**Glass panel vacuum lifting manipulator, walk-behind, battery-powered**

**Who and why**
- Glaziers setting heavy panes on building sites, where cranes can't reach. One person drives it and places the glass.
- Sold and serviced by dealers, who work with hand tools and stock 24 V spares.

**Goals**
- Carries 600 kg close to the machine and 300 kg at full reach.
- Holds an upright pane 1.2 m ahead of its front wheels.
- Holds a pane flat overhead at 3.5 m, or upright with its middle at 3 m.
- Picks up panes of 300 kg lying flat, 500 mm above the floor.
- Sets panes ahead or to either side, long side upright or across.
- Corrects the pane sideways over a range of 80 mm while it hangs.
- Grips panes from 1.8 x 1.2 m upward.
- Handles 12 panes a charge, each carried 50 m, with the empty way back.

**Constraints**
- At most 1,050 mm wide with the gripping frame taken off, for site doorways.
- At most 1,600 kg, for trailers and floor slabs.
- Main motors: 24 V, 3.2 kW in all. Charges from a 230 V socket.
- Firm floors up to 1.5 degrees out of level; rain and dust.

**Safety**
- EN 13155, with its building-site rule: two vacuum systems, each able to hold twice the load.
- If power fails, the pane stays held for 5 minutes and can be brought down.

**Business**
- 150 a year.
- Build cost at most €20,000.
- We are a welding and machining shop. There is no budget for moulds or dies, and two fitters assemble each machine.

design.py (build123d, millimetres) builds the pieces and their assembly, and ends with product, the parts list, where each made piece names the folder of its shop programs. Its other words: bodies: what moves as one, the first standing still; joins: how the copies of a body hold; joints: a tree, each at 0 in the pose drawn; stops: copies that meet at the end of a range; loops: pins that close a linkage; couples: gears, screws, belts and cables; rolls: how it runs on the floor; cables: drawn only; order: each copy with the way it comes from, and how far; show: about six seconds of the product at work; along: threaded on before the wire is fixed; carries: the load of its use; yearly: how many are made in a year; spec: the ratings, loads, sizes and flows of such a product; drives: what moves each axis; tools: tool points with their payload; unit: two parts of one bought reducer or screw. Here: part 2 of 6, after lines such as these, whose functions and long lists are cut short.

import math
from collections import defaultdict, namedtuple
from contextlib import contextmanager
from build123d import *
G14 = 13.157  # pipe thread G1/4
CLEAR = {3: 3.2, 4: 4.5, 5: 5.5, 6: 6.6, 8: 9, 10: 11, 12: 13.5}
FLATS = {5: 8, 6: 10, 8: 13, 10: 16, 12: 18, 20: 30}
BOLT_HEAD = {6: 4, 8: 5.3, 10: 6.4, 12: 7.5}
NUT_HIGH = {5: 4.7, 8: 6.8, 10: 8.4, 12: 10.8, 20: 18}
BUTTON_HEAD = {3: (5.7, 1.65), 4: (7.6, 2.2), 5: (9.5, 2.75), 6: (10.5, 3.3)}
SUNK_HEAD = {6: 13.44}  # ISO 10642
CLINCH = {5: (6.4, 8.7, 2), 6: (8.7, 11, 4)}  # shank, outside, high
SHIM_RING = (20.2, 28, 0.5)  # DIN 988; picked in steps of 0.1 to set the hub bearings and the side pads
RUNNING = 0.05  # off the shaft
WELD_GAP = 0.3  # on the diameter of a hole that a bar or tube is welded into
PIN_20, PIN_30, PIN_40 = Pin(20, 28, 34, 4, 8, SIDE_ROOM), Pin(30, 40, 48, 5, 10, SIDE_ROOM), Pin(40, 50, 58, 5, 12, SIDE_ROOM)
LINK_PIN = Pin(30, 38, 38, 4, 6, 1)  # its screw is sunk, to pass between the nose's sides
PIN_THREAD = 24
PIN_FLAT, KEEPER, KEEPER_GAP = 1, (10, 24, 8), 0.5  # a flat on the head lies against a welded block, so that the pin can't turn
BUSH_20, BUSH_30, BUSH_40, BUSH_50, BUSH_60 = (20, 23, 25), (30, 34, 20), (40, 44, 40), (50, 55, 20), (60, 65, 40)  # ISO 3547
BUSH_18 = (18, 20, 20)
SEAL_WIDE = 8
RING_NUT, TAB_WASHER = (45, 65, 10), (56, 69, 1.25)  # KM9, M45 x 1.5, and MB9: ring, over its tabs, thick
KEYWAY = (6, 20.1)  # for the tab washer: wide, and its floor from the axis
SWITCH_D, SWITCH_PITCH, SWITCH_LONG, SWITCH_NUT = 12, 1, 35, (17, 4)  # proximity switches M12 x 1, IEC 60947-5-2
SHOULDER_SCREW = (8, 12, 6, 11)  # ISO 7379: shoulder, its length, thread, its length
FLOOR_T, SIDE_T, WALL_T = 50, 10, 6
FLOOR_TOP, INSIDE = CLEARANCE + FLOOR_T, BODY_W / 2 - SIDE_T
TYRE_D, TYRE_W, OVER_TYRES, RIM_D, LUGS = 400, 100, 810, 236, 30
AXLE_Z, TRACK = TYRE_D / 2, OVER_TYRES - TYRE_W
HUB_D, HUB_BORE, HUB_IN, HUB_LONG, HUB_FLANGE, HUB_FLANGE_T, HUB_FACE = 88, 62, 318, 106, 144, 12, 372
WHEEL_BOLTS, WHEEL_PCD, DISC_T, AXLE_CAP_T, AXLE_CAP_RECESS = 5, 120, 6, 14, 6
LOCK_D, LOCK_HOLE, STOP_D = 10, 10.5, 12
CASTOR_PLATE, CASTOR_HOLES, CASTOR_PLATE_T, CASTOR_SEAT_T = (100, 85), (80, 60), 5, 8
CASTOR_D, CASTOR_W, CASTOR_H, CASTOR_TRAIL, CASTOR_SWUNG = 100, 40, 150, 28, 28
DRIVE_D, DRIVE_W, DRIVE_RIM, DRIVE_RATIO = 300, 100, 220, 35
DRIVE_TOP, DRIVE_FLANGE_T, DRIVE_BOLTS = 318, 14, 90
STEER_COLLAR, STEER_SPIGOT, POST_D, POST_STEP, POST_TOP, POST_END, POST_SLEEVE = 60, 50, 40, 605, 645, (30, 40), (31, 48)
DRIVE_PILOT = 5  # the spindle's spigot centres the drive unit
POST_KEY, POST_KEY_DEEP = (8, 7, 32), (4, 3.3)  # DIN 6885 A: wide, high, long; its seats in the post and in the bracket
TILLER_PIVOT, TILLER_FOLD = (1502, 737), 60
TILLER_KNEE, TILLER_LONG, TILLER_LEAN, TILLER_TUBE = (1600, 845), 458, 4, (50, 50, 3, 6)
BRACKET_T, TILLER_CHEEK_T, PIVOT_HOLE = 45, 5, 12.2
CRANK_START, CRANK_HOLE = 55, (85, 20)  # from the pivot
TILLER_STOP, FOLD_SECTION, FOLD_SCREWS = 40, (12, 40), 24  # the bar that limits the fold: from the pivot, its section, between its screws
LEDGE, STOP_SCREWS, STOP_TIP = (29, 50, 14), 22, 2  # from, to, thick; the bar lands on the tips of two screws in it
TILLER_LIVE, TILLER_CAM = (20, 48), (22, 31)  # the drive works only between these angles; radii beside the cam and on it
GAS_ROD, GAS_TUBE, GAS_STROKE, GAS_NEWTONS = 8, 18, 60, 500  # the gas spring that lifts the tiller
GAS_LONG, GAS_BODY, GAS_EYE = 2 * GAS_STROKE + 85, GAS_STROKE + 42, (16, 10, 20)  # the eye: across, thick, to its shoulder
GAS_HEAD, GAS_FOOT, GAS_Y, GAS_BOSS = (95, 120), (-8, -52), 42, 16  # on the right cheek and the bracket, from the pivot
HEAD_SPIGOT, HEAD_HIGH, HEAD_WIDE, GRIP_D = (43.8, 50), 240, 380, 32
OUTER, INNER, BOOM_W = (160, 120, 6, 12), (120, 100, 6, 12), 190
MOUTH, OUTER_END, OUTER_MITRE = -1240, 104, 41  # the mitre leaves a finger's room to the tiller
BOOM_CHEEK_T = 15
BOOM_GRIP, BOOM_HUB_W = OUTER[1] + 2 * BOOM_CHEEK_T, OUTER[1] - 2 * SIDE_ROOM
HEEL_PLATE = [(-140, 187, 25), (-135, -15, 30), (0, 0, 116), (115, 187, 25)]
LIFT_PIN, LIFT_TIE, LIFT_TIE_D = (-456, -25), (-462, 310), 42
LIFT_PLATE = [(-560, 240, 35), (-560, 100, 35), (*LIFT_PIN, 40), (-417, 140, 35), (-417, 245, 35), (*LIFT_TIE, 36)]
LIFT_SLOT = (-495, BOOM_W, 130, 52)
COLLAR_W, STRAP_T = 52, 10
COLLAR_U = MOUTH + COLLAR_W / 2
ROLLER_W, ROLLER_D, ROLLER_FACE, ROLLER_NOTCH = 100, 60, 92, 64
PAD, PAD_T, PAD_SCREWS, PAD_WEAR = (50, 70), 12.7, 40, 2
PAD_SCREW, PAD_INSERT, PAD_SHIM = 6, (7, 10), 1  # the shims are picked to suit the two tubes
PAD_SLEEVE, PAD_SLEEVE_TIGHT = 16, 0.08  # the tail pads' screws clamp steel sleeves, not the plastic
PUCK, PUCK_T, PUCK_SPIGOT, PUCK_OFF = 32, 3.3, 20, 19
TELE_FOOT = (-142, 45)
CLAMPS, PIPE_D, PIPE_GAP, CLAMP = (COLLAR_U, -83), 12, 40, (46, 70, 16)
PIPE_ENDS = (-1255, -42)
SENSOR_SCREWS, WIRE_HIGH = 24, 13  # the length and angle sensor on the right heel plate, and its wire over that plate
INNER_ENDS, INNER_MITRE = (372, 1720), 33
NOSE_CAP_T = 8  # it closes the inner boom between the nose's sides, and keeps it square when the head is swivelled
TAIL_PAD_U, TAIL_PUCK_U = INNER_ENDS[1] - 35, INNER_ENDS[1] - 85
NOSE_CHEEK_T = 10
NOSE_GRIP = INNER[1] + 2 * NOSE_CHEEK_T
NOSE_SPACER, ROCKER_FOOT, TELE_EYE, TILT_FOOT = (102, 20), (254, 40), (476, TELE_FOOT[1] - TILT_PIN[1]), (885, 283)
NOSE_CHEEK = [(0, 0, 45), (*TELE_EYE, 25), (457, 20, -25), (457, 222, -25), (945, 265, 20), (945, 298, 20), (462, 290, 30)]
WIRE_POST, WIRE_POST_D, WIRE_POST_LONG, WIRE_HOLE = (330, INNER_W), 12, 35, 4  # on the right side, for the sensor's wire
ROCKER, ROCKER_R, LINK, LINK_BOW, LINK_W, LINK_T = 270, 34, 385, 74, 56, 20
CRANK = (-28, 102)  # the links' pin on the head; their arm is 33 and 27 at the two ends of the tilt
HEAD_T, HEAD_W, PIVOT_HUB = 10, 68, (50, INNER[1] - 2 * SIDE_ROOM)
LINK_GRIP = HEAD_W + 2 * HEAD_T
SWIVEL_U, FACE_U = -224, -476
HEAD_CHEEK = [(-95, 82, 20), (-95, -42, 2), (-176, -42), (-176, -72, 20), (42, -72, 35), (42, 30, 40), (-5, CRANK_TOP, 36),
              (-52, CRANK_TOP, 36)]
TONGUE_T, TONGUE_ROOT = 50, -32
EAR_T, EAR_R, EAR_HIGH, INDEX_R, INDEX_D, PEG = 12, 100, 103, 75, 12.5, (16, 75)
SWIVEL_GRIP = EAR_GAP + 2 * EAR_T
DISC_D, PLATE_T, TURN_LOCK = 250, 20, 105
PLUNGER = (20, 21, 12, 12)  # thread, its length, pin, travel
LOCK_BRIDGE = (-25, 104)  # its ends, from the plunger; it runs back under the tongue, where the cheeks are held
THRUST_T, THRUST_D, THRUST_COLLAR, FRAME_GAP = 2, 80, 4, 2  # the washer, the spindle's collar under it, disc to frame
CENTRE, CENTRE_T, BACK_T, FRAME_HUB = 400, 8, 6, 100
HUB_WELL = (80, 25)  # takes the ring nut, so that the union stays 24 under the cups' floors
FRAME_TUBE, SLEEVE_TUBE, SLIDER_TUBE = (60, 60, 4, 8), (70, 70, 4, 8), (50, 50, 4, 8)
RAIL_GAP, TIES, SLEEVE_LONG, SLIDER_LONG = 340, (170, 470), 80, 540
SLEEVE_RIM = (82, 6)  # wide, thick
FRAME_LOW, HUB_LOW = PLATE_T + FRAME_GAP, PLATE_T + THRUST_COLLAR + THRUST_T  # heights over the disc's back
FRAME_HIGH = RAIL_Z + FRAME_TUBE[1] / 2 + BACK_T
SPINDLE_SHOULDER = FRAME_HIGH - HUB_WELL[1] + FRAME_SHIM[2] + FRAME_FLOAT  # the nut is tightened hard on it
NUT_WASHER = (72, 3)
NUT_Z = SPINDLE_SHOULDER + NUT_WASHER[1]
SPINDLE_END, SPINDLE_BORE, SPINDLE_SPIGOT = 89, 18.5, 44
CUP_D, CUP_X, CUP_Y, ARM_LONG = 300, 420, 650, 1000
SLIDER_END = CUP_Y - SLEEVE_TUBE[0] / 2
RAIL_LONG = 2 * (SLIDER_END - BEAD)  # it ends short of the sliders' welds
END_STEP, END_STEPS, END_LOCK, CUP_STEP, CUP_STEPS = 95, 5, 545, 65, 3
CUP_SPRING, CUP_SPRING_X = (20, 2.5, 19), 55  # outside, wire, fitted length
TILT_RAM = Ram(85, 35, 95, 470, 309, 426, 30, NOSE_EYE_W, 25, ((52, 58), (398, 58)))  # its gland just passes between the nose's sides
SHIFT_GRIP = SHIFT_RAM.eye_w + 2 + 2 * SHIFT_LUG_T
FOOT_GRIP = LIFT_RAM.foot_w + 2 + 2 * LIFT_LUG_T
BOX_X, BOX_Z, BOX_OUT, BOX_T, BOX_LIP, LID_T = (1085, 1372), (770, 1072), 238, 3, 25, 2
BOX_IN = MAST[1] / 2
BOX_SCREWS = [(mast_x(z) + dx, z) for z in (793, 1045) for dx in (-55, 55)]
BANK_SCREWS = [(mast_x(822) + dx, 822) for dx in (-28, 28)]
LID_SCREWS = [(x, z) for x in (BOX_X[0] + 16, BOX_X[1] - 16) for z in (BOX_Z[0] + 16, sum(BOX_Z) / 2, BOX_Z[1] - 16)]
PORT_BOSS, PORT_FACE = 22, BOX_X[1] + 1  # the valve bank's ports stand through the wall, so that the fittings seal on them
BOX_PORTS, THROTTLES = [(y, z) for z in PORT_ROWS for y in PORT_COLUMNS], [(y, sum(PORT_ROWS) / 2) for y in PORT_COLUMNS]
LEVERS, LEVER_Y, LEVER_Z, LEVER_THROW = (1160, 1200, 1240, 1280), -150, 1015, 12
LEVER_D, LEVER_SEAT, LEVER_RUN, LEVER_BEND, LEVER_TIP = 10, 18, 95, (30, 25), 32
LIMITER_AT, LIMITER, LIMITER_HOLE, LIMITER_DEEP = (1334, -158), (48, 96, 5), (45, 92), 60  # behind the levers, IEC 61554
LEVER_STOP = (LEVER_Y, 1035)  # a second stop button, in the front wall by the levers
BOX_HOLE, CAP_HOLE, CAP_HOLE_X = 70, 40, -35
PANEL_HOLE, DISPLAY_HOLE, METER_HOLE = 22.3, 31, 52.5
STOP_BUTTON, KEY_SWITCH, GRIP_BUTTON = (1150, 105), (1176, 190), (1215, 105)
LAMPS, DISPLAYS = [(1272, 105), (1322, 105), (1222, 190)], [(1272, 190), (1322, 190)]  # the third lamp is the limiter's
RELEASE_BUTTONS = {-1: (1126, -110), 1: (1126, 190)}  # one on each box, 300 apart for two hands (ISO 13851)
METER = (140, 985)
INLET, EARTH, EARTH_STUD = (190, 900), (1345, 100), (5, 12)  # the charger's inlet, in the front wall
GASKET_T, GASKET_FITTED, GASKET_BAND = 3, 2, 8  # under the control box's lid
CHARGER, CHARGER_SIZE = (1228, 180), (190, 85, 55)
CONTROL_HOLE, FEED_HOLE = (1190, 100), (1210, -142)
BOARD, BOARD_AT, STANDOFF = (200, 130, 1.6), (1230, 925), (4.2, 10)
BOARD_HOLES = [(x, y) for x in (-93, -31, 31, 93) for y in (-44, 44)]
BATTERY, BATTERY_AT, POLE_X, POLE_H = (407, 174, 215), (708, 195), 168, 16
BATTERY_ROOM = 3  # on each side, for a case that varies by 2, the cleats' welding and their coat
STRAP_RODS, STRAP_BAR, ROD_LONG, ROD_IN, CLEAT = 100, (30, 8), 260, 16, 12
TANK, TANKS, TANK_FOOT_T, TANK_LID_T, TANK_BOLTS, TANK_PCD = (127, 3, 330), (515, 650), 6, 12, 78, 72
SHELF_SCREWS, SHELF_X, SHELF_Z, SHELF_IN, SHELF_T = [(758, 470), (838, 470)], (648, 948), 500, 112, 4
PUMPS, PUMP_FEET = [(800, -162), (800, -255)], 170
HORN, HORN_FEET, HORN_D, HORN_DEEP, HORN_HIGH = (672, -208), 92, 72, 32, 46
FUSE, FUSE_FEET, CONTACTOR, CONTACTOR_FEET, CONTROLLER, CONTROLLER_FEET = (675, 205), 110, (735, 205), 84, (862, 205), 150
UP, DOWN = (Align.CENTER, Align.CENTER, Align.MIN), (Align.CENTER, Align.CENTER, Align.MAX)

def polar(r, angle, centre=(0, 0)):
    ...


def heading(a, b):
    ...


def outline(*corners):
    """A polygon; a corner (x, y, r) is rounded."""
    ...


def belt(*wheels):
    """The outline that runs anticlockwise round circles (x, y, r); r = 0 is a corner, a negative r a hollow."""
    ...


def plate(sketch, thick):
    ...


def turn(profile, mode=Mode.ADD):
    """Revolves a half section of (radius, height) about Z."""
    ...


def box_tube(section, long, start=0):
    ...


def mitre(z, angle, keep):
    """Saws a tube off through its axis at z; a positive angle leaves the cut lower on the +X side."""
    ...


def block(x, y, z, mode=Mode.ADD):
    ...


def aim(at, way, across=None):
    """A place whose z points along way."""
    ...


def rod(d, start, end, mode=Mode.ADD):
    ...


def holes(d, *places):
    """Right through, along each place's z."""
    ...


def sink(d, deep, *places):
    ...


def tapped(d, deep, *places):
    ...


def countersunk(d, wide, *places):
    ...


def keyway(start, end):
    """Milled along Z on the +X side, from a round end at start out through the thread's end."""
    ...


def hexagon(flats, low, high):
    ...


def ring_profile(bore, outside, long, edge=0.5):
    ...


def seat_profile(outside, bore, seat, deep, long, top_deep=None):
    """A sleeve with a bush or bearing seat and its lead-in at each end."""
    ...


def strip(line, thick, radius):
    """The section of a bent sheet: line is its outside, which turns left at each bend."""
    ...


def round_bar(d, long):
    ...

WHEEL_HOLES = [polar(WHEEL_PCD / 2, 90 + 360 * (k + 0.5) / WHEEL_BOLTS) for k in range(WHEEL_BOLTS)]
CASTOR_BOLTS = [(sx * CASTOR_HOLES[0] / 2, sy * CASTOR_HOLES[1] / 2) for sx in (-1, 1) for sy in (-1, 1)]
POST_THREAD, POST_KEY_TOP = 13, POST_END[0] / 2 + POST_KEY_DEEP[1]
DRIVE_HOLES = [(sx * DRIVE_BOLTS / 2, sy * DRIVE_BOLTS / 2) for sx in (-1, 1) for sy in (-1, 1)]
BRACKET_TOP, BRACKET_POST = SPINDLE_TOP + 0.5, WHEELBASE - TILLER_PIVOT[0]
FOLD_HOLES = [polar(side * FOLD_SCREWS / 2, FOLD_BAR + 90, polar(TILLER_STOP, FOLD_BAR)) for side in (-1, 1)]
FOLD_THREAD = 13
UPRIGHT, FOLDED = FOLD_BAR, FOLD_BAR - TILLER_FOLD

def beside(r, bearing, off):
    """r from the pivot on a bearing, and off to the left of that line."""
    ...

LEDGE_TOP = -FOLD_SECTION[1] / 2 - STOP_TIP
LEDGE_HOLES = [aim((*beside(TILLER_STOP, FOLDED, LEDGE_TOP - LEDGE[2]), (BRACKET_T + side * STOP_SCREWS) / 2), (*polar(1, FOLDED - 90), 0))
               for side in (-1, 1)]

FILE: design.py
def make_tiller_bracket():
    """Drawn about the tiller's pivot. The bar between the tiller's cheeks swings over the cam, from the horn down to the ledge."""
    post, low, top = BRACKET_POST, POST_TOP - TILLER_PIVOT[1], BRACKET_TOP - TILLER_PIVOT[1]
    (root, tip, thick), half = LEDGE, FOLD_SECTION[1] / 2
    (base, rise), (last, first) = TILLER_CAM, (UPRIGHT - angle for angle in TILLER_LIVE)
    ledge = [(*beside(r, FOLDED, LEDGE_TOP - under), 3) for r, under in ((root, thick), (tip, thick), (tip, 0), (20, 0))]
    crown = polar(rise / math.cos(math.radians(last - first) / 2), (first + last) / 2)
    cam = [(*polar(base, first - 4), 3), polar(rise, first), (*crown, 24), polar(rise, last), (*polar(base, last + 4), 3)]
    horn = [(*beside(20, UPRIGHT, half), 3), (*beside(46, UPRIGHT, half), 1), (*beside(46, UPRIGHT, half + 8), 5)]
    with BuildPart() as part:
        plate(outline((post - 30, low), (post + 45, low, 12), *ledge, *cam, *horn, (-24, 22, 20), (post + 22, top, 4), (post - 30, top, 4)),
              BRACKET_T)
        holes(BUSH_18[1], (0, 0))
        sink(8, thick, *LEDGE_HOLES)
        sink(POST_END[0], top - low, aim((post, top, BRACKET_T / 2), (0, 1, 0)))
        block((post, post + POST_KEY_TOP), (low, top), ((BRACKET_T - POST_KEY[0]) / 2, (BRACKET_T + POST_KEY[0]) / 2), Mode.SUBTRACT)
    return part.part


KNEE = (TILLER_KNEE[0] - TILLER_PIVOT[0], TILLER_KNEE[1] - TILLER_PIVOT[1])


def make_tiller_cheek():
    x, z = KNEE
    with BuildPart() as part:
        plate(belt((0, 0, 27), (42, -4, 14), (x - 7, z - 5, 25), (x + 17, z + 55, 5), (x - 7, z + 95, 5), (x - 47, z + 24, -30)),
              TILLER_CHEEK_T)
        holes(PIVOT_HOLE, (0, 0))
        holes(CLEAR[6], *FOLD_HOLES)
    return part.part


FOLD_BAR_HOLES = [aim((0, side * FOLD_SCREWS / 2, z), (0, 0, way)) for side in (-1, 1) for z, way in ((0, -1), (TILLER_TUBE[1], 1))]
FOLD_SWITCH = aim((-FOLD_SECTION[0] / 2, 0, TILLER_TUBE[1] / 2), (-1, 0, 0))  # looks at the cam


def make_fold_bar():
    with BuildPart() as part:
        Box(*FOLD_SECTION, TILLER_TUBE[1], align=UP)
        tapped(6, FOLD_THREAD, *FOLD_BAR_HOLES)
        holes(SWITCH_D, FOLD_SWITCH)
    return part.part


HEAD_SCREW_Z = -25
CRANK_LONG, KNEE_MITRE = math.hypot(*KNEE), (90 - TILLER_LEAN - heading((0, 0), KNEE)) / 2


def make_tiller_crank():
    with BuildPart() as part:
        box_tube(TILLER_TUBE, CRANK_LONG, CRANK_START)
        mitre(CRANK_LONG, -KNEE_MITRE, Keep.BOTTOM)
        sink(CRANK_HOLE[1], TILLER_TUBE[2], aim((-TILLER_TUBE[0] / 2, 0, CRANK_HOLE[0]), (-1, 0, 0)))
    return part.part


def make_tiller_tube():
    with BuildPart() as part:
        box_tube(TILLER_TUBE, TILLER_LONG + 50, -TILLER_LONG - 50)
        mitre(-TILLER_LONG, KNEE_MITRE, Keep.TOP)
        holes(CLEAR[6], aim((0, 0, HEAD_SCREW_Z), (0, 1, 0)))
    return part.part


def washer(bore, outside, thick):
    with BuildPart() as part:
        Cylinder(outside / 2, thick, align=UP)
        holes(bore, (0, 0))
    return part.part


def round_tube(d, wall, long):
    return washer(d - 2 * wall, d, long)


TILLER_HALF = TILLER_TUBE[1] / 2 + TILLER_CHEEK_T
PIVOT_SLEEVE_PROFILE = ring_profile(PIVOT_HOLE, BUSH_18[0] - RUNNING, TILLER_TUBE[1])
CHEEK_BOSS, BRACKET_BOSS = GAS_Y - TILLER_HALF, GAS_Y - BRACKET_T / 2


def make_pivot_sleeve():  # the bolt clamps the cheeks on it, and it turns freely in the bracket's bushes
    with BuildPart() as part:
        turn(PIVOT_SLEEVE_PROFILE)
    return part.part


def make_cheek_boss():
    return washer(SHOULDER_SCREW[2], GAS_BOSS, CHEEK_BOSS)


def make_bracket_boss():
    return washer(SHOULDER_SCREW[2], GAS_BOSS, BRACKET_BOSS)


# ================================================================ boom: tubes run along Z, with X upward
OUTER_HIGH = BOOM_W + OUTER[0] / 2
PAD_HOLES = (-PAD_SCREWS / 2, PAD_SCREWS / 2)


def make_outer_boom():
    with BuildPart() as part:
        box_tube(OUTER, OUTER_END - MOUTH + 100, MOUTH)
        mitre(OUTER_END, OUTER_MITRE, Keep.BOTTOM)
        holes(ROLLER_NOTCH, aim((ROLLER_W - BOOM_W, 0, COLLAR_U), (0, 1, 0)))
        holes(PUCK_SPIGOT, aim((-PUCK_OFF, 0, COLLAR_U), (0, 1, 0)))
        sink(CLEAR[PAD_SCREW], OUTER[2], *[aim((OUTER[0] / 2, y, COLLAR_U), (1, 0, 0)) for y in PAD_HOLES])
    return part.part


def make_boom_cap():
    with BuildPart() as part:
        with BuildSketch():
            RectangleRounded((OUTER[0] - OUTER[2]) / math.cos(math.radians(OUTER_MITRE)), OUTER[1] - OUTER[2], OUTER[3] - OUTER[2] / 2)
        extrude(amount=BOX_T)
        holes(CAP_HOLE, (CAP_HOLE_X, 0))  # the vacuum tubes' way
    return part.part


HEEL_HOLES = [(CLAMPS[1], BOOM_W), (CLAMPS[1], BOOM_W - SENSOR_SCREWS)]


def make_heel_plate():
    with BuildPart() as part:
        plate(belt(*HEEL_PLATE), BOOM_CHEEK_T)
        holes(PIN_40.d, (0, 0))
        holes(PIN_20.d, TELE_FOOT)
        holes(8, *HEEL_HOLES)
    return part.part


def make_lift_plate():
    with BuildPart() as part:
        plate(belt(*LIFT_PLATE), BOOM_CHEEK_T)
        holes(PIN_30.d, LIFT_PIN)
        with BuildSketch(), Locations(LIFT_SLOT[:2]):
            SlotOverall(*LIFT_SLOT[2:])
        extrude(amount=BOOM_CHEEK_T, mode=Mode.SUBTRACT)
    return part.part


LIFT_TIE_WALL = 4


def make_lift_tie():
    return round_tube(LIFT_TIE_D, LIFT_TIE_WALL, OUTER[1])


def make_collar_ear():
    top = OUTER_HIGH + STRAP_T
    with BuildPart() as part:
        plate(belt((COLLAR_U, ROLLER_W, COLLAR_W / 2), (MOUTH + COLLAR_W - 5, top - 5, 5), (MOUTH + 5, top - 5, 5)), BOOM_CHEEK_T)
        holes(PIN_20.d, (COLLAR_U, ROLLER_W))
        holes(8, (COLLAR_U, BOOM_W))
    return part.part


def make_collar_strap():
    with BuildPart() as part:
        Box(COLLAR_W, OUTER[1], STRAP_T, align=UP)
        countersunk(PAD_SCREW, SUNK_HEAD[PAD_SCREW], *[(0, y, STRAP_T) for y in PAD_HOLES])
    return part.part


def make_tail_pad():
    with BuildPart() as part:
        Box(*PAD, PAD_T, align=UP)
        holes(PAD_SLEEVE, *[(0, y) for y in PAD_HOLES])
    return part.part


PAD_SLEEVE_R, PAD_SLEEVE_LONG = (PAD_SLEEVE + PAD_SLEEVE_TIGHT) / 2, PAD_T - PAD_WEAR
PAD_SLEEVE_PROFILE = [(0, 0), (PAD_SLEEVE_R, 0), (PAD_SLEEVE_R, PAD_SLEEVE_LONG - 0.4), (PAD_SLEEVE_R - 0.4, PAD_SLEEVE_LONG),
                      (0, PAD_SLEEVE_LONG)]


def make_pad_sleeve():  # it ends under the sliding face, with its screw's head
    with BuildPart() as part:
        turn(PAD_SLEEVE_PROFILE)
        countersunk(PAD_SCREW, SUNK_HEAD[PAD_SCREW], (0, 0, PAD_SLEEVE_LONG))
    return part.part


def make_mouth_pad():
    with BuildPart() as part:
        Box(*PAD, PAD_T, align=UP)
        holes(PAD_INSERT[0], *[(0, y) for y in PAD_HOLES])
    return part.part


def make_pad_shim():
    with BuildPart() as part:
        Box(*PAD, PAD_SHIM, align=UP)
        holes(CLEAR[PAD_SCREW], *[(0, y) for y in PAD_HOLES])
    return part.part


PUCK_PROFILE = [(0, -5.5), (PUCK_SPIGOT / 2 - 0.5, -5.5), (PUCK_SPIGOT / 2 + 0.04, -5), (PUCK_SPIGOT / 2 + 0.04, 0), (PUCK / 2, 0),
                (PUCK / 2, PUCK_T - 1), (PUCK / 2 - 1, PUCK_T), (0, PUCK_T)]


def make_side_pad():
    with BuildPart() as part:
        turn(PUCK_PROFILE)
    return part.part


ROLLER_LONG = BOOM_HUB_W
ROLLER_SHOULDER = (ROLLER_LONG - ROLLER_FACE) / 2
ROLLER_PROFILE = seat_profile(34, BUSH_20[0] + 1, *BUSH_20[1:], ROLLER_LONG) + [(17, ROLLER_LONG - ROLLER_SHOULDER),
    (ROLLER_D / 2 - 1, ROLLER_LONG - ROLLER_SHOULDER), (ROLLER_D / 2, ROLLER_LONG - ROLLER_SHOULDER - 1),
                                                                             (ROLLER_D / 2, ROLLER_SHOULDER + 1),
                                                                                (ROLLER_D / 2 - 1, ROLLER_SHOULDER), (17, ROLLER_SHOULDER)]


def make_boom_roller():
    with BuildPart() as part:
        turn(ROLLER_PROFILE)
    return part.part


PIPE_WALL, PIPE_LONG = 1.5, PIPE_ENDS[1] - PIPE_ENDS[0]


def make_oil_pipe():
    return round_tube(PIPE_D, PIPE_WALL, PIPE_LONG)


def make_inner_boom():
    with BuildPart() as part:
        box_tube(INNER, INNER_ENDS[1] - INNER_ENDS[0] + 100, INNER_ENDS[0] - 100)
        mitre(INNER_ENDS[0], -INNER_MITRE, Keep.TOP)  # clears the rocker
        holes(PUCK_SPIGOT, aim((PUCK_OFF, 0, TAIL_PUCK_U), (0, 1, 0)))
        holes(PAD_SCREW, *[aim((0, y, TAIL_PAD_U), (1, 0, 0)) for y in PAD_HOLES])
    return part.part


def make_nose_cap():
    with BuildPart() as part:
        Box((INNER[0] - INNER[2]) / math.cos(math.radians(INNER_MITRE)), INNER[1], NOSE_CAP_T, align=UP)
        holes(CAP_HOLE, (0, 0))  # the vacuum tubes' way
    return part.part


def make_nose_side():
    with BuildPart() as part:
        plate(belt(*NOSE_CHEEK), NOSE_CHEEK_T)
        holes(PIN_30.d, (0, 0), ROCKER_FOOT, TILT_FOOT)
        holes(PIN_20.d, TELE_EYE, NOSE_SPACER)
    return part.part


WIRE_EYE = aim((WIRE_POST_D / 2, 0, (BOOM_GRIP - NOSE_GRIP) / 2 + WIRE_HIGH), (1, 0, 0))


def make_wire_post():
    with BuildPart() as part:
        Cylinder(WIRE_POST_D / 2, WIRE_POST_LONG, align=UP)
        holes(WIRE_HOLE, WIRE_EYE)
    return part.part


# ================================================================ tilt linkage and head
def make_rocker():
    with BuildPart() as part:
        plate(belt((0, 0, ROCKER_R), (ROCKER, 0, ROCKER_R)), HEAD_T)
        holes(PIVOT_HUB[0] + WELD_GAP, (0, 0))
        holes(PIN_30.d, (ROCKER, 0))
    return part.part


PIVOT_HUB_PROFILE = seat_profile(PIVOT_HUB[0], BUSH_30[0] + 2, *BUSH_30[1:], PIVOT_HUB[1])


def make_pivot_hub():
    with BuildPart() as part:
        turn(PIVOT_HUB_PROFILE)
    return part.part


def make_curved_link():
    with BuildPart() as part:
        with BuildSketch():
            with BuildLine(mode=Mode.PRIVATE):
                bow = ThreePointArc((0, 0), (LINK / 2, LINK_BOW), (LINK, 0))
            SlotArc(bow, LINK_W)
        extrude(amount=LINK_T)
        holes(BUSH_30[1], (0, 0), (LINK, 0))
    return part.part


LINK_SPACER = TILT_RAM.eye_w + 1
LINK_SPACER_TUBE = (42, 5.5)


def make_link_spacer():
    return round_tube(*LINK_SPACER_TUBE, LINK_SPACER)


def make_head_cheek():
    with BuildPart() as part:
        plate(outline(*HEAD_CHEEK), HEAD_T)
        holes(PIVOT_HUB[0] + WELD_GAP, (0, 0))
        holes(PIN_30.d, CRANK)
    return part.part


def make_tongue():
    with BuildPart() as part:
        plate(belt((SWIVEL_U, 0, HEAD_W / 2), (TONGUE_ROOT, -HEAD_W / 2, 0), (TONGUE_ROOT, HEAD_W / 2, 0)), TONGUE_T)
        holes(BUSH_30[1], (SWIVEL_U, 0))
    return part.part


def make_lock_bridge():
    with BuildPart() as part:
        block(LOCK_BRIDGE, (-HEAD_W / 2, HEAD_W / 2), (0, PLATE_T))
        holes(PLUNGER[0], (0, 0))
    return part.part


# ================================================================ clevis and frame: Z points at the pane, Y runs along the rails
PEGS = [(side * PEG[1], HEAD_W / 2 + PEG[0] / 2) for side in (-1, 1)]  # they meet the tongue at a quarter turn
SWIVEL_INDEX, TURN_INDEX = [polar(INDEX_R, angle) for angle in (0, 180, 270)], [polar(TURN_LOCK, 45 * k) for k in range(8)]


def make_clevis_ear():
    with BuildPart() as part:
        plate(belt((0, 0, EAR_R), (EAR_R, EAR_HIGH, 0), (-EAR_R, EAR_HIGH, 0)), EAR_T)
        holes(PIN_30.d, (0, 0))
        holes(INDEX_D, *SWIVEL_INDEX)
        holes(PEG[0] + WELD_GAP, *PEGS)
    return part.part


def make_clevis_peg():
    return round_bar(PEG[0], SWIVEL_GRIP)


def make_clevis_disc():
    with BuildPart() as part:
        Cylinder(DISC_D / 2, PLATE_T, align=UP)
        holes(SPINDLE_SPIGOT + WELD_GAP, (0, 0))
        holes(PLUNGER[0], (TURN_LOCK, 0))
    return part.part


THRUST_Z = PLATE_T + THRUST_COLLAR
FRAME_SPINDLE_PROFILE = [(SPINDLE_BORE / 2, 4), (SPINDLE_SPIGOT / 2 - 1, 4), (SPINDLE_SPIGOT / 2, 5), (SPINDLE_SPIGOT / 2, PLATE_T),
                         (THRUST_D / 2 - 0.5, PLATE_T), (THRUST_D / 2, PLATE_T + 0.5), (THRUST_D / 2, THRUST_Z - 0.5),
                         (THRUST_D / 2 - 0.5, THRUST_Z), (BUSH_50[0] / 2 - 0.02, THRUST_Z), (BUSH_50[0] / 2 - 0.02, SPINDLE_SHOULDER - 0.5),
                         (BUSH_50[0] / 2 - 0.5, SPINDLE_SHOULDER), (RING_NUT[0] / 2, SPINDLE_SHOULDER), (RING_NUT[0] / 2, SPINDLE_END - 1),
                         (RING_NUT[0] / 2 - 1, SPINDLE_END), (SPINDLE_BORE / 2, SPINDLE_END)]
FRAME_KEYWAY = (NUT_Z + 0.5, SPINDLE_END)
UNION_THREAD = (20, 14)  # M20 x 1.5


def make_frame_spindle():  # hollow, for the vacuum tubes
    with BuildPart() as part:
        turn(FRAME_SPINDLE_PROFILE)
        keyway(*FRAME_KEYWAY)
        sink(UNION_THREAD[0], UNION_THREAD[1] + 3, (0, 0, SPINDLE_END))
    return part.part


def make_thrust_washer():
    return washer(BUSH_50[0] + 0.5, THRUST_D, THRUST_T)


def make_nut_washer():
    return washer(RING_NUT[0] + 0.3, *NUT_WASHER)


def make_centre_plate():
    with BuildPart() as part:
        Box(CENTRE, CENTRE, CENTRE_T, align=UP)
        holes(FRAME_HUB + WELD_GAP, (0, 0))
        holes(INDEX_D, *TURN_INDEX)
    return part.part


UNION_STAY = 68


def make_back_plate():
    with BuildPart() as part:
        Box(CENTRE - 40, CENTRE - 40, BACK_T, align=UP)
        holes(FRAME_HUB + WELD_GAP, (0, 0))
        holes(6, (UNION_STAY, 0))
    return part.part


FRAME_HUB_LONG = FRAME_HIGH - HUB_LOW
WELL_FLOOR = FRAME_HUB_LONG - HUB_WELL[1]
FRAME_HUB_PROFILE = seat_profile(FRAME_HUB, BUSH_50[0] + 2, *BUSH_50[1:], WELL_FLOOR)[:-2] + [
    (HUB_WELL[0] / 2, WELL_FLOOR), (HUB_WELL[0] / 2, FRAME_HUB_LONG), (FRAME_HUB / 2 - 0.5, FRAME_HUB_LONG),
    (FRAME_HUB / 2, FRAME_HUB_LONG - 0.5)]


def make_frame_hub():
    with BuildPart() as part:
        turn(FRAME_HUB_PROFILE)
    return part.part


def make_rail():
    with BuildPart() as part:
        box_tube(FRAME_TUBE, RAIL_LONG, -RAIL_LONG / 2)
        holes(LOCK_HOLE, *[aim((0, 0, z), (1, 0, 0)) for z in (-END_LOCK, END_LOCK)])
    return part.part


TIE_SPAN = RAIL_GAP - FRAME_TUBE[0]
MANIFOLD_SCREWS = [(-35, -9), (35, -9)]


def make_inner_tie():
    with BuildPart() as part:
        box_tube(FRAME_TUBE, TIE_SPAN, -TIE_SPAN / 2)
    return part.part


def make_outer_tie():
    with BuildPart() as part:
        box_tube(FRAME_TUBE, TIE_SPAN, -TIE_SPAN / 2)
        sink(4, FRAME_TUBE[2], *[aim((FRAME_TUBE[0] / 2, -y, x), (1, 0, 0)) for x, y in MANIFOLD_SCREWS])
    return part.part


CUP_HOLES = [CUP_X - k * CUP_STEP for k in range(CUP_STEPS)]
STUB_ROOT = (RAIL_GAP + FRAME_TUBE[0]) / 2


def make_middle_arm():
    with BuildPart() as part:
        box_tube(FRAME_TUBE, ARM_LONG / 2 - STUB_ROOT, STUB_ROOT)
        holes(CLEAR[10], *[aim((0, 0, z), (0, 1, 0)) for z in CUP_HOLES])
    return part.part


def make_end_arm():
    with BuildPart() as part:
        box_tube(FRAME_TUBE, ARM_LONG, -ARM_LONG / 2)
        holes(CLEAR[10], *[aim((0, 0, side * z), (0, 1, 0)) for z in CUP_HOLES for side in (-1, 1)])
    return part.part


def make_arm_sleeve():
    with BuildPart() as part:
        box_tube(SLEEVE_TUBE, SLEEVE_LONG, -SLEEVE_LONG / 2)
    return part.part


def make_sleeve_rim():
    wide, _, _, corner = SLEEVE_TUBE
    with BuildPart() as part:
        with BuildSketch():
            RectangleRounded(SLEEVE_RIM[0], SLEEVE_RIM[0], corner)
            RectangleRounded(wide + WELD_GAP, wide + WELD_GAP, corner, mode=Mode.SUBTRACT)
        extrude(amount=SLEEVE_RIM[1])
    return part.part


def make_slider():
    with BuildPart() as part:
        box_tube(SLIDER_TUBE, SLIDER_LONG, SLIDER_END - SLIDER_LONG)
        holes(LOCK_HOLE, *[aim((0, 0, END_LOCK - k * END_STEP), (1, 0, 0)) for k in range(END_STEPS)])
    return part.part


def make_cup_spring():
    return round_tube(*CUP_SPRING)


# ================================================================ pins
def pin_profile(size, tip):
    r = (size.d - RUNNING) / 2
    return [(0, -size.thick), (size.head / 2 - 1, -size.thick), (size.head / 2, 1 - size.thick), (size.head / 2, 0), (r, 0),
            (r, tip - 1), (r - 1, tip), (0, tip)]


def head_flat(size):
    block((size.d / 2 + PIN_FLAT, size.head), (-size.head, size.head), (-size.thick, 0), Mode.SUBTRACT)


def headed_pin(size, grip, keyed):
    with BuildPart() as part:
        turn(pin_profile(size, grip + size.spare))
        tapped(size.screw, PIN_THREAD, (0, 0, grip + size.spare))
        if keyed:
            head_flat(size)
    return part.part

# size, grip, and whether its head has a flat; nothing turns on the eye pins and the shift pins
PINS = {"heel_pin": (PIN_40, BOOM_GRIP, True), "lift_pin": (PIN_30, BOOM_GRIP, True), "foot_pin": (PIN_30, FOOT_GRIP, True),
        "nose_pin": (PIN_30, NOSE_GRIP, True), "swivel_pin": (PIN_30, SWIVEL_GRIP, True), "link_pin": (LINK_PIN, LINK_GRIP, True),
        "boom_pin": (PIN_20, BOOM_GRIP, True), "eye_pin": (PIN_20, NOSE_GRIP, False), "shift_pin": (PIN_20, SHIFT_GRIP, False)}


def make_heel_pin():
    return headed_pin(*PINS["heel_pin"])


def make_lift_pin():
    return headed_pin(*PINS["lift_pin"])


def make_foot_pin():
    return headed_pin(*PINS["foot_pin"])


def make_nose_pin():
    return headed_pin(*PINS["nose_pin"])


def make_swivel_pin():
    return headed_pin(*PINS["swivel_pin"])


def make_boom_pin():
    return headed_pin(*PINS["boom_pin"])


def make_eye_pin():
    return headed_pin(*PINS["eye_pin"])


def make_shift_pin():
    return headed_pin(*PINS["shift_pin"])


def make_link_pin():
    return headed_pin(*PINS["link_pin"])


def pin_keeper(thick):
    with BuildPart() as part:
        Box(*KEEPER[:2], thick, align=UP)
    return part.part


def make_pin_keeper():
    return pin_keeper(KEEPER[2])


def make_flat_keeper():  # for the link pins
    return pin_keeper(LINK_PIN.thick)


def make_sunk_washer():
    with BuildPart() as part:
        Cylinder(LINK_PIN.washer / 2, LINK_PIN.thick, align=UP)
        countersunk(LINK_PIN.screw, SUNK_HEAD[LINK_PIN.screw], (0, 0, LINK_PIN.thick))
    return part.part


def pin_washer(size):
    return washer(CLEAR[size.screw], size.washer, size.thick)


def make_small_washer():
    return pin_washer(PIN_20)


def make_middle_washer():
    return pin_washer(PIN_30)


def make_large_washer():
    return pin_washer(PIN_40)


# ================================================================ valve box and control box
BOX_HIGH = BOX_Z[1] - BOX_Z[0] - 2 * BOX_T
BOARD_POSTS = [(BOARD_AT[0] + x, BOARD_AT[1] + z) for x, z in BOARD_HOLES]


def box_line(side):
    front, rear = BOX_X
    line = [(front + BOX_LIP, BOX_OUT), (front, BOX_OUT), (front, BOX_IN), (rear, BOX_IN), (rear, BOX_OUT), (rear - BOX_LIP, BOX_OUT)]
    return [(x, side * y) for x, y in line][::side]


def box_shell(side):
    with BuildPart() as part:
        plate(Pos(0, 0, BOX_Z[0] + BOX_T) * strip(box_line(side), BOX_T, BOX_T), BOX_HIGH)
        sink(CLEAR[8], BOX_T, *[aim((x, side * BOX_IN, z), (0, -side, 0)) for x, z in BOX_SCREWS])
        sink(CLINCH[5][0], BOX_T, *[aim((x, side * BOX_OUT, z), (0, side, 0)) for x, z in LID_SCREWS])
    return part.part


def make_valve_box():
    with BuildPart() as part:
        add(box_shell(-1))
        sink(CLEAR[8], BOX_T, *[aim((x, -BOX_IN, z), (0, 1, 0)) for x, z in BANK_SCREWS])
        sink(PORT_BOSS + 2, BOX_T, *[aim((BOX_X[1], y, z), (1, 0, 0)) for y, z in BOX_PORTS + THROTTLES])
        sink(PANEL_HOLE, BOX_T, aim((BOX_X[0], *LEVER_STOP), (-1, 0, 0)))
    return part.part


def make_control_box():
    with BuildPart() as part:
        add(box_shell(1))
        sink(STANDOFF[0], BOX_T, *[aim((x, BOX_IN, z), (0, -1, 0)) for x, z in BOARD_POSTS])
        sink(METER_HOLE, BOX_T, aim((BOX_X[1], *METER), (1, 0, 0)))
        sink(PANEL_HOLE, BOX_T, aim((BOX_X[0], *INLET), (-1, 0, 0)))
    return part.part


def box_end(side):
    plate(outline(*[(x, side * y, 2 * BOX_T)
                    for x, y in ((BOX_X[0], BOX_IN), (BOX_X[1], BOX_IN), (BOX_X[1], BOX_OUT), (BOX_X[0], BOX_OUT))]), BOX_T)


LEVER_SLOT = 2 * ((BOX_Z[1] - LEVER_Z) * math.tan(math.radians(LEVER_THROW)) + LEVER_D / 2 / math.cos(math.radians(LEVER_THROW)))


def make_valve_box_top():
    with BuildPart() as part:
        box_end(-1)
        with BuildSketch(), Locations(*[(x, LEVER_Y) for x in LEVERS]):
            SlotOverall(LEVER_SLOT, LEVER_D + 4, rotation=90)
        extrude(amount=BOX_T, mode=Mode.SUBTRACT)
        holes(PANEL_HOLE, RELEASE_BUTTONS[-1])
        with Locations(LIMITER_AT):
            Box(*LIMITER_HOLE, 4 * BOX_T, mode=Mode.SUBTRACT)
    return part.part


def make_valve_box_floor():
    with BuildPart() as part:
        box_end(-1)
        holes(BOX_HOLE, FEED_HOLE)
    return part.part


def make_control_panel():
    with BuildPart() as part:
        box_end(1)
        holes(PANEL_HOLE, STOP_BUTTON, KEY_SWITCH, GRIP_BUTTON, RELEASE_BUTTONS[1], *LAMPS)
        with Locations(*DISPLAYS):
            Box(DISPLAY_HOLE, DISPLAY_HOLE, 4 * BOX_T, mode=Mode.SUBTRACT)
    return part.part


CHARGER_FEET = CHARGER_SIZE[0] + 20
CHARGER_HOLES = [(CHARGER[0] + side * CHARGER_FEET / 2, CHARGER[1]) for side in (-1, 1)]


def make_control_box_floor():
    with BuildPart() as part:
        box_end(1)
        holes(BOX_HOLE, CONTROL_HOLE)
        holes(CLINCH[6][0], *CHARGER_HOLES)
        holes(EARTH_STUD[0], EARTH)
    return part.part


def lid_plate(thick):
    plate(outline(*[(x, z, 4) for x, z in ((BOX_X[0] + 3, BOX_Z[0]), (BOX_X[1] - 3, BOX_Z[0]), (BOX_X[1] - 3, BOX_Z[1]),
                                           (BOX_X[0] + 3, BOX_Z[1]))]), thick)
    holes(CLEAR[5], *LID_SCREWS)


def make_box_lid():
    with BuildPart() as part:
        lid_plate(LID_T)
    return part.part


def make_lid_gasket():
    with BuildPart() as part:
        lid_plate(GASKET_T)
        block((BOX_X[0] + BOX_LIP, BOX_X[1] - BOX_LIP), (BOX_Z[0] + GASKET_BAND, BOX_Z[1] - GASKET_BAND), (0, GASKET_T), Mode.SUBTRACT)
    return part.part


LEVER_KNEE = (LEVER_BEND[1], LEVER_RUN)
LEVER_BENT = polar(LEVER_BEND[1], 180 - LEVER_BEND[0], LEVER_KNEE)
LEVER_END = polar(LEVER_TIP, 90 - LEVER_BEND[0], LEVER_BENT)
LEVER_THREAD = 12


def make_valve_lever():
    with BuildPart() as part:
        with BuildLine(Plane.XZ) as path:
            Line((0, 0), (0, LEVER_RUN))
            RadiusArc((0, LEVER_RUN), LEVER_BENT, LEVER_BEND[1])
            Line(LEVER_BENT, LEVER_END)
        with BuildSketch():
            Circle(LEVER_D / 2)
        sweep(path=path.line)
    return part.part


def make_vacuum_board():
    with BuildPart() as part:
        Box(*BOARD, align=UP)
        holes(CLEAR[3], *BOARD_HOLES)
    return part.part


# ================================================================ under the cover
def shelf_line(side):
    return [(side * y, z) for y, z in ((INSIDE, SHELF_SCREWS[0][1] - 18), (INSIDE, SHELF_Z), (SHELF_IN, SHELF_Z))][::side]


PUMP_HOLES = [(x + side * PUMP_FEET / 2, y) for x, y in PUMPS for side in (-1, 1)]
PUMP_HOLES += [(HORN[0], HORN[1] + side * HORN_FEET / 2) for side in (-1, 1)]  # the horn shares the pumps' shelf
GEAR_HOLES = [(x, y + side * feet / 2)
              for (x, y), feet in ((FUSE, FUSE_FEET), (CONTACTOR, CONTACTOR_FEET), (CONTROLLER, CONTROLLER_FEET)) for side in (-1, 1)]


def shelf(side, nuts):
    with BuildPart() as part:
        extrude(Plane.YZ.offset(SHELF_X[0]) * strip(shelf_line(side), SHELF_T, SHELF_T), SHELF_X[1] - SHELF_X[0], dir=(1, 0, 0))
        sink(CLINCH[6][0], SHELF_T, *[aim((x, side * INSIDE, z), (0, side, 0)) for x, z in SHELF_SCREWS])
        holes(CLINCH[6][0], *nuts)
    return part.part


def make_pump_shelf():
    return shelf(-1, [(x, y, SHELF_Z) for x, y in PUMP_HOLES])


def make_controller_shelf():
    return shelf(1, [(x, y, SHELF_Z) for x, y in GEAR_HOLES])


def make_battery_strap():
    with BuildPart() as part:
        with BuildSketch():
            RectangleRounded(STRAP_BAR[0], 2 * STRAP_RODS + 24, 5)
        extrude(amount=STRAP_BAR[1])
        holes(CLEAR[8], (0, -STRAP_RODS), (0, STRAP_RODS))
    return part.part


def make_battery_cleat():
    half = BATTERY[1] / 2 + BATTERY_ROOM
    with BuildPart() as part:
        plate(outline((-CLEAT, half), (0, half), (0, -half), (-CLEAT, -half), (-CLEAT, -half - CLEAT, 3), (CLEAT, -half - CLEAT, 3),
                      (CLEAT, half + CLEAT, 3), (-CLEAT, half + CLEAT, 3)), WALL_T)
    return part.part


def make_tank_shell():
    return round_tube(*TANK)


def make_tank_foot():
    with BuildPart() as part:
        with BuildSketch():
            SlotOverall(2 * TANK_BOLTS + 24, TANK[0] + 6, rotation=90)
        extrude(amount=TANK_FOOT_T)
        holes(CLEAR[8], (0, -TANK_BOLTS), (0, TANK_BOLTS))
    return part.part


TANK_PORTS = [polar(TANK_PCD / 2, angle) for angle in (270, 90)]  # check valve, release valve


def make_tank_lid():
    with BuildPart() as part:
        Cylinder(TANK[0] / 2 - 1, TANK_LID_T, align=UP)
        holes(G14, *TANK_PORTS)
    return part.part


# ================================================================ bought: fasteners and bearings
def hex_blank(d, high):
    r, edge = FLATS[d] / 2, FLATS[d] * 0.062
    hexagon(FLATS[d], 0, high)
    turn([(0, 0), (r, 0), (1.2 * r, 1.6 * edge), (1.2 * r, high - 1.6 * edge), (r, high), (0, high)], Mode.INTERSECT)


def shank(d, long):
    turn([(0, 0), (d / 2, 0), (d / 2, 0.6 - long), (d / 2 - 0.6, -long), (0, -long)])


def make_hex_bolt(d, long):
    with BuildPart() as part:
        hex_blank(d, BOLT_HEAD[d])
        shank(d, long)
    return part.part


def socket(flats, top, deep):
    with BuildSketch() as sketch:
        RegularPolygon(flats / 2, 6, major_radius=False)
    extrude(Pos(0, 0, top) * sketch.sketch, deep, dir=(0, 0, -1), mode=Mode.SUBTRACT)


def make_button_screw(d, long):
    wide, high = BUTTON_HEAD[d]
    with BuildPart() as part:
        turn([(0, 0), (wide / 2, 0), (wide / 2, 0.15 * high), (0.45 * wide, 0.45 * high), (0.36 * wide, 0.76 * high),
              (0.23 * wide, high), (0, high)])
        shank(d, long)
        socket(0.6 * d, high, 0.6 * high)
    return part.part


def make_sunk_screw(d, long):
    r = SUNK_HEAD[d] / 2
    with BuildPart() as part:
        turn([(0, 0), (r, 0), (d / 2, d / 2 - r), (d / 2, 0.1 * d - long), (0.4 * d, -long), (0, -long)])
        socket(d / 2 + 1, 0, 0.4 * d)
    return part.part


def make_lock_nut(d):
    with BuildPart() as part:
        hex_blank(d, NUT_HIGH[d])
        turn([(0, NUT_HIGH[d]), (0.47 * FLATS[d], NUT_HIGH[d]), (0.4 * FLATS[d], NUT_HIGH[d] + 0.3 * d), (0, NUT_HIGH[d] + 0.3 * d)])
        holes(d, (0, 0))
    return part.part


def make_threaded_rod():
    with BuildPart() as part:
        shank(8, ROD_LONG)
    return part.part


def make_spring_pin(d, long):
    with BuildPart() as part:
        turn(ring_profile(0.6 * d, d, long, d / 10))
        block((-0.06 * d, 0.06 * d), (0, d), (0, long), Mode.SUBTRACT)
    return part.part


def make_post_key():
    with BuildPart() as part:
        with BuildSketch():
            SlotOverall(POST_KEY[2], POST_KEY[0])
        extrude(amount=POST_KEY[1])
    return part.part


def make_clinch_nut(d):
    shank_d, outside, high = CLINCH[d]
    with BuildPart() as part:
        turn([(d / 2, -0.9), (shank_d / 2, -0.9), (shank_d / 2, 0), (outside / 2, 0), (outside / 2, high), (d / 2, high)])
    return part.part


def make_earth_stud():
    return round_bar(*EARTH_STUD)


def make_pad_insert():
    with BuildPart() as part:
        Cylinder(PAD_INSERT[0] / 2, PAD_INSERT[1], align=DOWN)
        holes(PAD_SCREW, (0, 0))
    return part.part


def make_shim_ring():
    return washer(*SHIM_RING)


def make_ring_nut():
    thread, outside, high = RING_NUT
    with BuildPart() as part:
        turn([(thread / 2, 0), (outside / 2 - 4, 0), (outside / 2, 2.5), (outside / 2, high), (thread / 2, high)])
        with PolarLocations(outside / 2, 4):
            Box(5, 6, 3 * high, mode=Mode.SUBTRACT)
    return part.part


def make_tab_washer():  # its tongue lies in the keyway, and one tab is bent into a slot of the nut
    ring, outside, thick = TAB_WASHER
    tab, slot = KEYWAY[0] - 0.4, RING_NUT[1] / 2 - 2.3
    with BuildPart() as part:
        with BuildSketch():
            Circle(ring / 2)
            with PolarLocations(ring / 2, 16, 180 + 360 / 17, 360 * 16 / 17):
                Rectangle(outside - ring, tab)
            Circle(RING_NUT[0] / 2 + 0.1, mode=Mode.SUBTRACT)
        extrude(amount=thick)
        block((KEYWAY[1] + 0.1, ring / 2 - 1), (-tab / 2, tab / 2), (0, thick))
        block((1 - ring / 2, -slot), (-tab / 2, tab / 2), (0, thick))
        block((-slot, -slot - thick), (-tab / 2, tab / 2), (0, 6))
    return part.part


def make_shoulder_screw():
    d, long, screw, deep = SHOULDER_SCREW
    with BuildPart() as part:
        turn([(0, 0), (d / 2, 0), (d / 2, long), (6.5, long), (6.5, long + 5), (6, long + 5.5), (0, long + 5.5)])
        shank(screw, deep)
        socket(4, long + 5.5, 3.3)
    return part.part


def gas_eye(x, way):
    """A gas spring is drawn right out along X, its pins along Y."""
    wide, thick, neck = GAS_EYE
    rod(wide, (x, -thick / 2, 0), (x, thick / 2, 0))
    block((x, x + way * neck), (-thick / 2, thick / 2), (-0.35 * wide, 0.35 * wide))
    rod(SHOULDER_SCREW[0] + 0.1, (x, -thick / 2, 0), (x, thick / 2, 0), Mode.SUBTRACT)


def make_gas_spring_tube():
    start = GAS_EYE[2]
    with BuildPart() as part:
        rod(GAS_TUBE, (start, 0, 0), (start + GAS_BODY, 0, 0))
        fillet(part.edges().filter_by(GeomType.CIRCLE), 1.5)
        rod(GAS_ROD + 0.1, (start + 8, 0, 0), (start + GAS_BODY, 0, 0), Mode.SUBTRACT)
        gas_eye(0, 1)
    return part.part


def make_gas_spring_rod():
    with BuildPart() as part:
        rod(GAS_ROD, (GAS_EYE[2] + 8 + GAS_STROKE, 0, 0), (GAS_LONG - GAS_EYE[2], 0, 0))
        gas_eye(GAS_LONG, -1)
    return part.part


def make_arm_plug():
    wide, _, wall, corner = FRAME_TUBE
    with BuildPart() as part:
        with BuildSketch():
            RectangleRounded(wide, wide, corner)
        extrude(amount=3)
        box_tube((wide - 2 * wall, wide - 2 * wall, 2, corner - wall), 16, -16)
    return part.part


def make_bush(bore, outside, long):
    with BuildPart() as part:
        turn(ring_profile(bore + 0.04, outside, long))
    return part.part


def make_seal(shaft, outside):
    with BuildPart() as part:
        turn([(shaft / 2, 0), (shaft / 2 + 2.5, 0), (shaft / 2 + 2.5, SEAL_WIDE - 2), (outside / 2 - 2.5, SEAL_WIDE - 2),
              (outside / 2 - 2.5, 0), (outside / 2, 0), (outside / 2, SEAL_WIDE), (shaft / 2 + 1, SEAL_WIDE), (shaft / 2, 2)])
    return part.part


def make_bearing_cup(size):
    slope = math.tan(math.radians(size.angle))
    with BuildPart() as part:
        turn([(0.04 - size.apex * slope, 0), (size.outside / 2, 0, 1.5), (size.outside / 2, size.cup),
              (0.04 + (size.cup - size.apex) * slope, size.cup)])
    return part.part


def make_bearing_cone(size):
    inner, outer = (math.tan(math.radians(angle)) for angle in (2 * size.lean - size.angle, size.angle))
    low, high = size.wide - 0.87 * size.cone, size.wide - 0.19 * size.cone
    race, rollers = (lambda z: (z - size.apex) * inner + 0.3), (lambda z: (z - size.apex) * outer)
    rib = race(high) + 0.35 * size.roller
    with BuildPart() as part:
        turn([(size.bore / 2, size.wide - size.cone), (race(low), size.wide - size.cone), (race(low), low), (rollers(low - 1), low - 1),
              (rollers(high - 1), high - 1), (rib, high), (rib, size.wide), (size.bore / 2, size.wide, 1.5)])
    return part.part


def make_lock_pin(d, grip):
    """A detent pin, with its ring laid over."""
    r, tip = d / 2 - 0.04, -grip - 0.9 * d
    with BuildPart() as part:
        turn([(0, d), (0.4 * d, d), (0.4 * d, 0.3 * d), (0.7 * d, 0.3 * d), (0.7 * d, 0), (r, 0), (r, tip + 1.5), (r - 1.5, tip), (0, tip)])
        with Locations((1.1 * d, 0, 0.7 * d)):
            Torus(1.15 * d, 0.09 * d)
    return part.part


def make_plunger_body():
    with BuildPart() as part:
        shank(*PLUNGER[:2])
        hexagon(22, 0, 10)
        holes(PLUNGER[2] + 0.06, (0, 0))
    return part.part


def make_plunger_pin():
    r, tip = PLUNGER[2] / 2, -PLUNGER[1] - PLUNGER[3]
    with BuildPart() as part:
        turn([(0, tip), (r - 1, tip), (r, tip + 1), (r, 10), (10, 10), (10, 22, 6), (16.5, 29, 3), (14, 40, 5), (0, 42)])
    return part.part


# ================================================================ bought: wheels
def make_front_tyre():
    r, half, bead = TYRE_D / 2, TYRE_W / 2, RIM_D / 2
    side = [(bead - 12, half - 9), (bead, half - 9), (bead, half - 6), (bead + 35, half, 60), (r, half - 4, 14)]
    with BuildPart() as part:
        turn(side + [(c[0], -c[1], *c[2:]) for c in reversed(side)])
        for way in (-1, 1):  # staggered shoulder lugs, and a broken groove between them
            with PolarLocations(r, LUGS, 180 / LUGS * (way > 0)):
                with Locations(Location((0, 0, way * (half - 12)), (way * 12, 0, 0))):
                    Box(22, 12, 42, mode=Mode.SUBTRACT)
                with Locations(Location((0, 0, way * 4), (way * 55, 0, 0))):
                    Box(16, 6, 18, mode=Mode.SUBTRACT)
    return part.part


def make_front_rim():
    half, bead, face = TYRE_W / 2 - 9, RIM_D / 2, HUB_FACE - TRACK / 2
    with BuildPart() as part:
        turn([(HUB_D / 2 + 0.2, face), (bead - 17, face), (bead - 17, -half - 4), (bead, -half - 4), (bead, -half), (bead - 12, -half),
              (bead - 12, half), (bead, half), (bead, half + 4),
              (bead - 17, half + 4, 4), (bead - 19, face + DISC_T, 6), (HUB_D / 2 + 0.2, face + DISC_T)])
        holes(CLEAR[12], *WHEEL_HOLES)
        holes(26, *[polar(79, 90 + 360 * k / WHEEL_BOLTS) for k in range(WHEEL_BOLTS)])
    return part.part


CASTOR_AXLE = CASTOR_H - CASTOR_D / 2


def make_castor_plate():
    with BuildPart() as part:
        with BuildSketch():
            RectangleRounded(*CASTOR_PLATE, 8)
        extrude(amount=CASTOR_PLATE_T)
        holes(CLEAR[8], *CASTOR_BOLTS)
        turn([(0, CASTOR_PLATE_T), (28, CASTOR_PLATE_T), (34, 15), (8, 15), (8, 27.2), (12, 27.2), (10, 32), (0, 32)])  # race and king pin
    return part.part


def make_castor_fork():
    inside = CASTOR_W / 2 + 3
    with BuildPart() as part:
        extrude(Plane.XZ * belt((-21, 21, 0), (21, 21, 0), (CASTOR_TRAIL, CASTOR_AXLE, 15)), inside + 5, both=True)
        block((-60, 60), (-inside, inside), (27, 200), Mode.SUBTRACT)
        turn([(0, 15.1), (34, 15.1), (36, 21), (36, 27), (0, 27)])
        holes(16.2, (0, 0))
        rod(12, (CASTOR_TRAIL, -inside - 10, CASTOR_AXLE), (CASTOR_TRAIL, inside + 10, CASTOR_AXLE))
    return part.part


def make_castor_wheel():
    r, half = CASTOR_D / 2, CASTOR_W / 2
    side = [(6.1, half + 2.8), (14, half + 2.8), (14, 10), (r - 16, 10), (r - 14, half), (r, half, 10)]
    with BuildPart() as part:
        turn(side + [(c[0], -c[1], *c[2:]) for c in reversed(side)])
    return part.part


# The drive wheel unit is drawn about its axle, with Z toward the brake and Y upward
DRIVE_REACH = DRIVE_TOP - DRIVE_D / 2
DRIVE_SIDE, MOTOR_END, BRAKE_END, MOTOR_BOX = (56, 76), 128, 166, (-72, 55, 100)


def make_drive_housing():
    with BuildPart() as part:
        plate(Pos(0, 0, DRIVE_SIDE[0]) * belt((0, 0, 78), (98, DRIVE_REACH, 0), (-98, DRIVE_REACH, 0)), DRIVE_SIDE[1] - DRIVE_SIDE[0])
        block((-98, 98), (DRIVE_REACH - DRIVE_FLANGE_T, DRIVE_REACH), (-62, DRIVE_SIDE[0]))
        turn([(0, -34), (75, -34), (75, DRIVE_SIDE[1]), (70, DRIVE_SIDE[1]), (70, MOTOR_END, 6), (0, MOTOR_END)])  # gearbox and motor can
        turn([(0, -34), (15, -34), (15, 0), (63, 0), (63, MOTOR_END - 12), (10.05, MOTOR_END - 12), (10.05, MOTOR_END), (0, MOTOR_END)],
             Mode.SUBTRACT)
        block((MOTOR_BOX[0] - 18, MOTOR_BOX[0] + 40), (20, MOTOR_BOX[1] + 5), (DRIVE_SIDE[1], MOTOR_BOX[2] + 18))  # terminal box
        turn([(0, 0), (63, 0), (63, MOTOR_END - 12), (0, MOTOR_END - 12)], Mode.SUBTRACT)
        sink(10, DRIVE_FLANGE_T, *[aim((x, DRIVE_REACH, z), (0, 1, 0)) for x, z in DRIVE_HOLES])
        sink(STEER_SPIGOT + 0.1, DRIVE_PILOT + 1, aim((0, DRIVE_REACH, 0), (0, 1, 0)))
    return part.part


def make_drive_stator():
    with BuildPart() as part:
        turn([(36, 25), (40, 25), (40, 10, 4), (58, 10, 4), (58, 25), (63, 25), (63, 95), (58, 95), (58, 110, 4),
              (40, 110, 4), (40, 95), (36, 95)])
    return part.part


def make_drive_rotor():
    with BuildPart() as part:
        turn([(0, -37.5), (14.95, -37.5), (14.95, 25), (35.5, 25), (35.5, 95), (15, 95), (15, MOTOR_END - 12.2), (10, MOTOR_END - 12.2),
              (10, BRAKE_END - 14), (0, BRAKE_END - 14)])
    return part.part


def make_drive_brake():
    with BuildPart() as part:
        turn([(10.05, MOTOR_END), (55, MOTOR_END), (55, MOTOR_END + 8), (52, MOTOR_END + 8), (52, MOTOR_END + 12), (55, MOTOR_END + 12),
              (55, BRAKE_END, 2), (22, BRAKE_END), (22, BRAKE_END - 2), (0, BRAKE_END - 2), (0, BRAKE_END - 12), (10.05, BRAKE_END - 12)])
        sink(9, 5, *[(*polar(45, 60 * k), BRAKE_END) for k in range(6)])
    return part.part


def make_drive_bearing():
    with BuildPart() as part:
        turn([(75.05, 0), (95, 0), (95, 20), (75.05, 20)])
    return part.part


def make_drive_hub():
    r, half = DRIVE_RIM / 2, DRIVE_W / 2 - 2
    with BuildPart() as part:
        turn([(0, -half), (r, -half), (r, half), (r - 8, half), (r - 10, half - 8), (95, half - 8), (95, -34),
              (88, -34), (88, -38), (0, -38)])
    return part.part


def make_drive_tyre():
    r, half = DRIVE_D / 2, DRIVE_W / 2
    with BuildPart() as part:
        turn([(DRIVE_RIM / 2, -half), (r, 4 - half, 16), (r, half - 4, 16), (DRIVE_RIM / 2, half)])
        for way in (-1, 1):
            with PolarLocations(r, 18, 10 * (way > 0)), Locations(Location((0, 0, way * 26), (way * 28, 0, 0))):
                Box(10, 4, 50, mode=Mode.SUBTRACT)
    return part.part


# ================================================================ bought: tiller head, drawn over the tube's top with Y across
HEAD_SECTIONS = [(0, 56, 60), (60, 70, 84), (185, 84, 122), (HEAD_HIGH, 78, 116)]
THUMB_Y, THUMB_Z = 56, 212
HORN_BUTTON, SIDE_BUTTON, SIDE_BUTTON_Y = ((34, 47), (-34, 34), (194, 222)), (40, 16, 22), 59


def head_body():
    with BuildPart() as part:
        for z, thick, wide in HEAD_SECTIONS:
            with BuildSketch(Plane.XY.offset(z)):
                RectangleRounded(thick, wide, 14)
        loft(ruled=True)
    return part.part
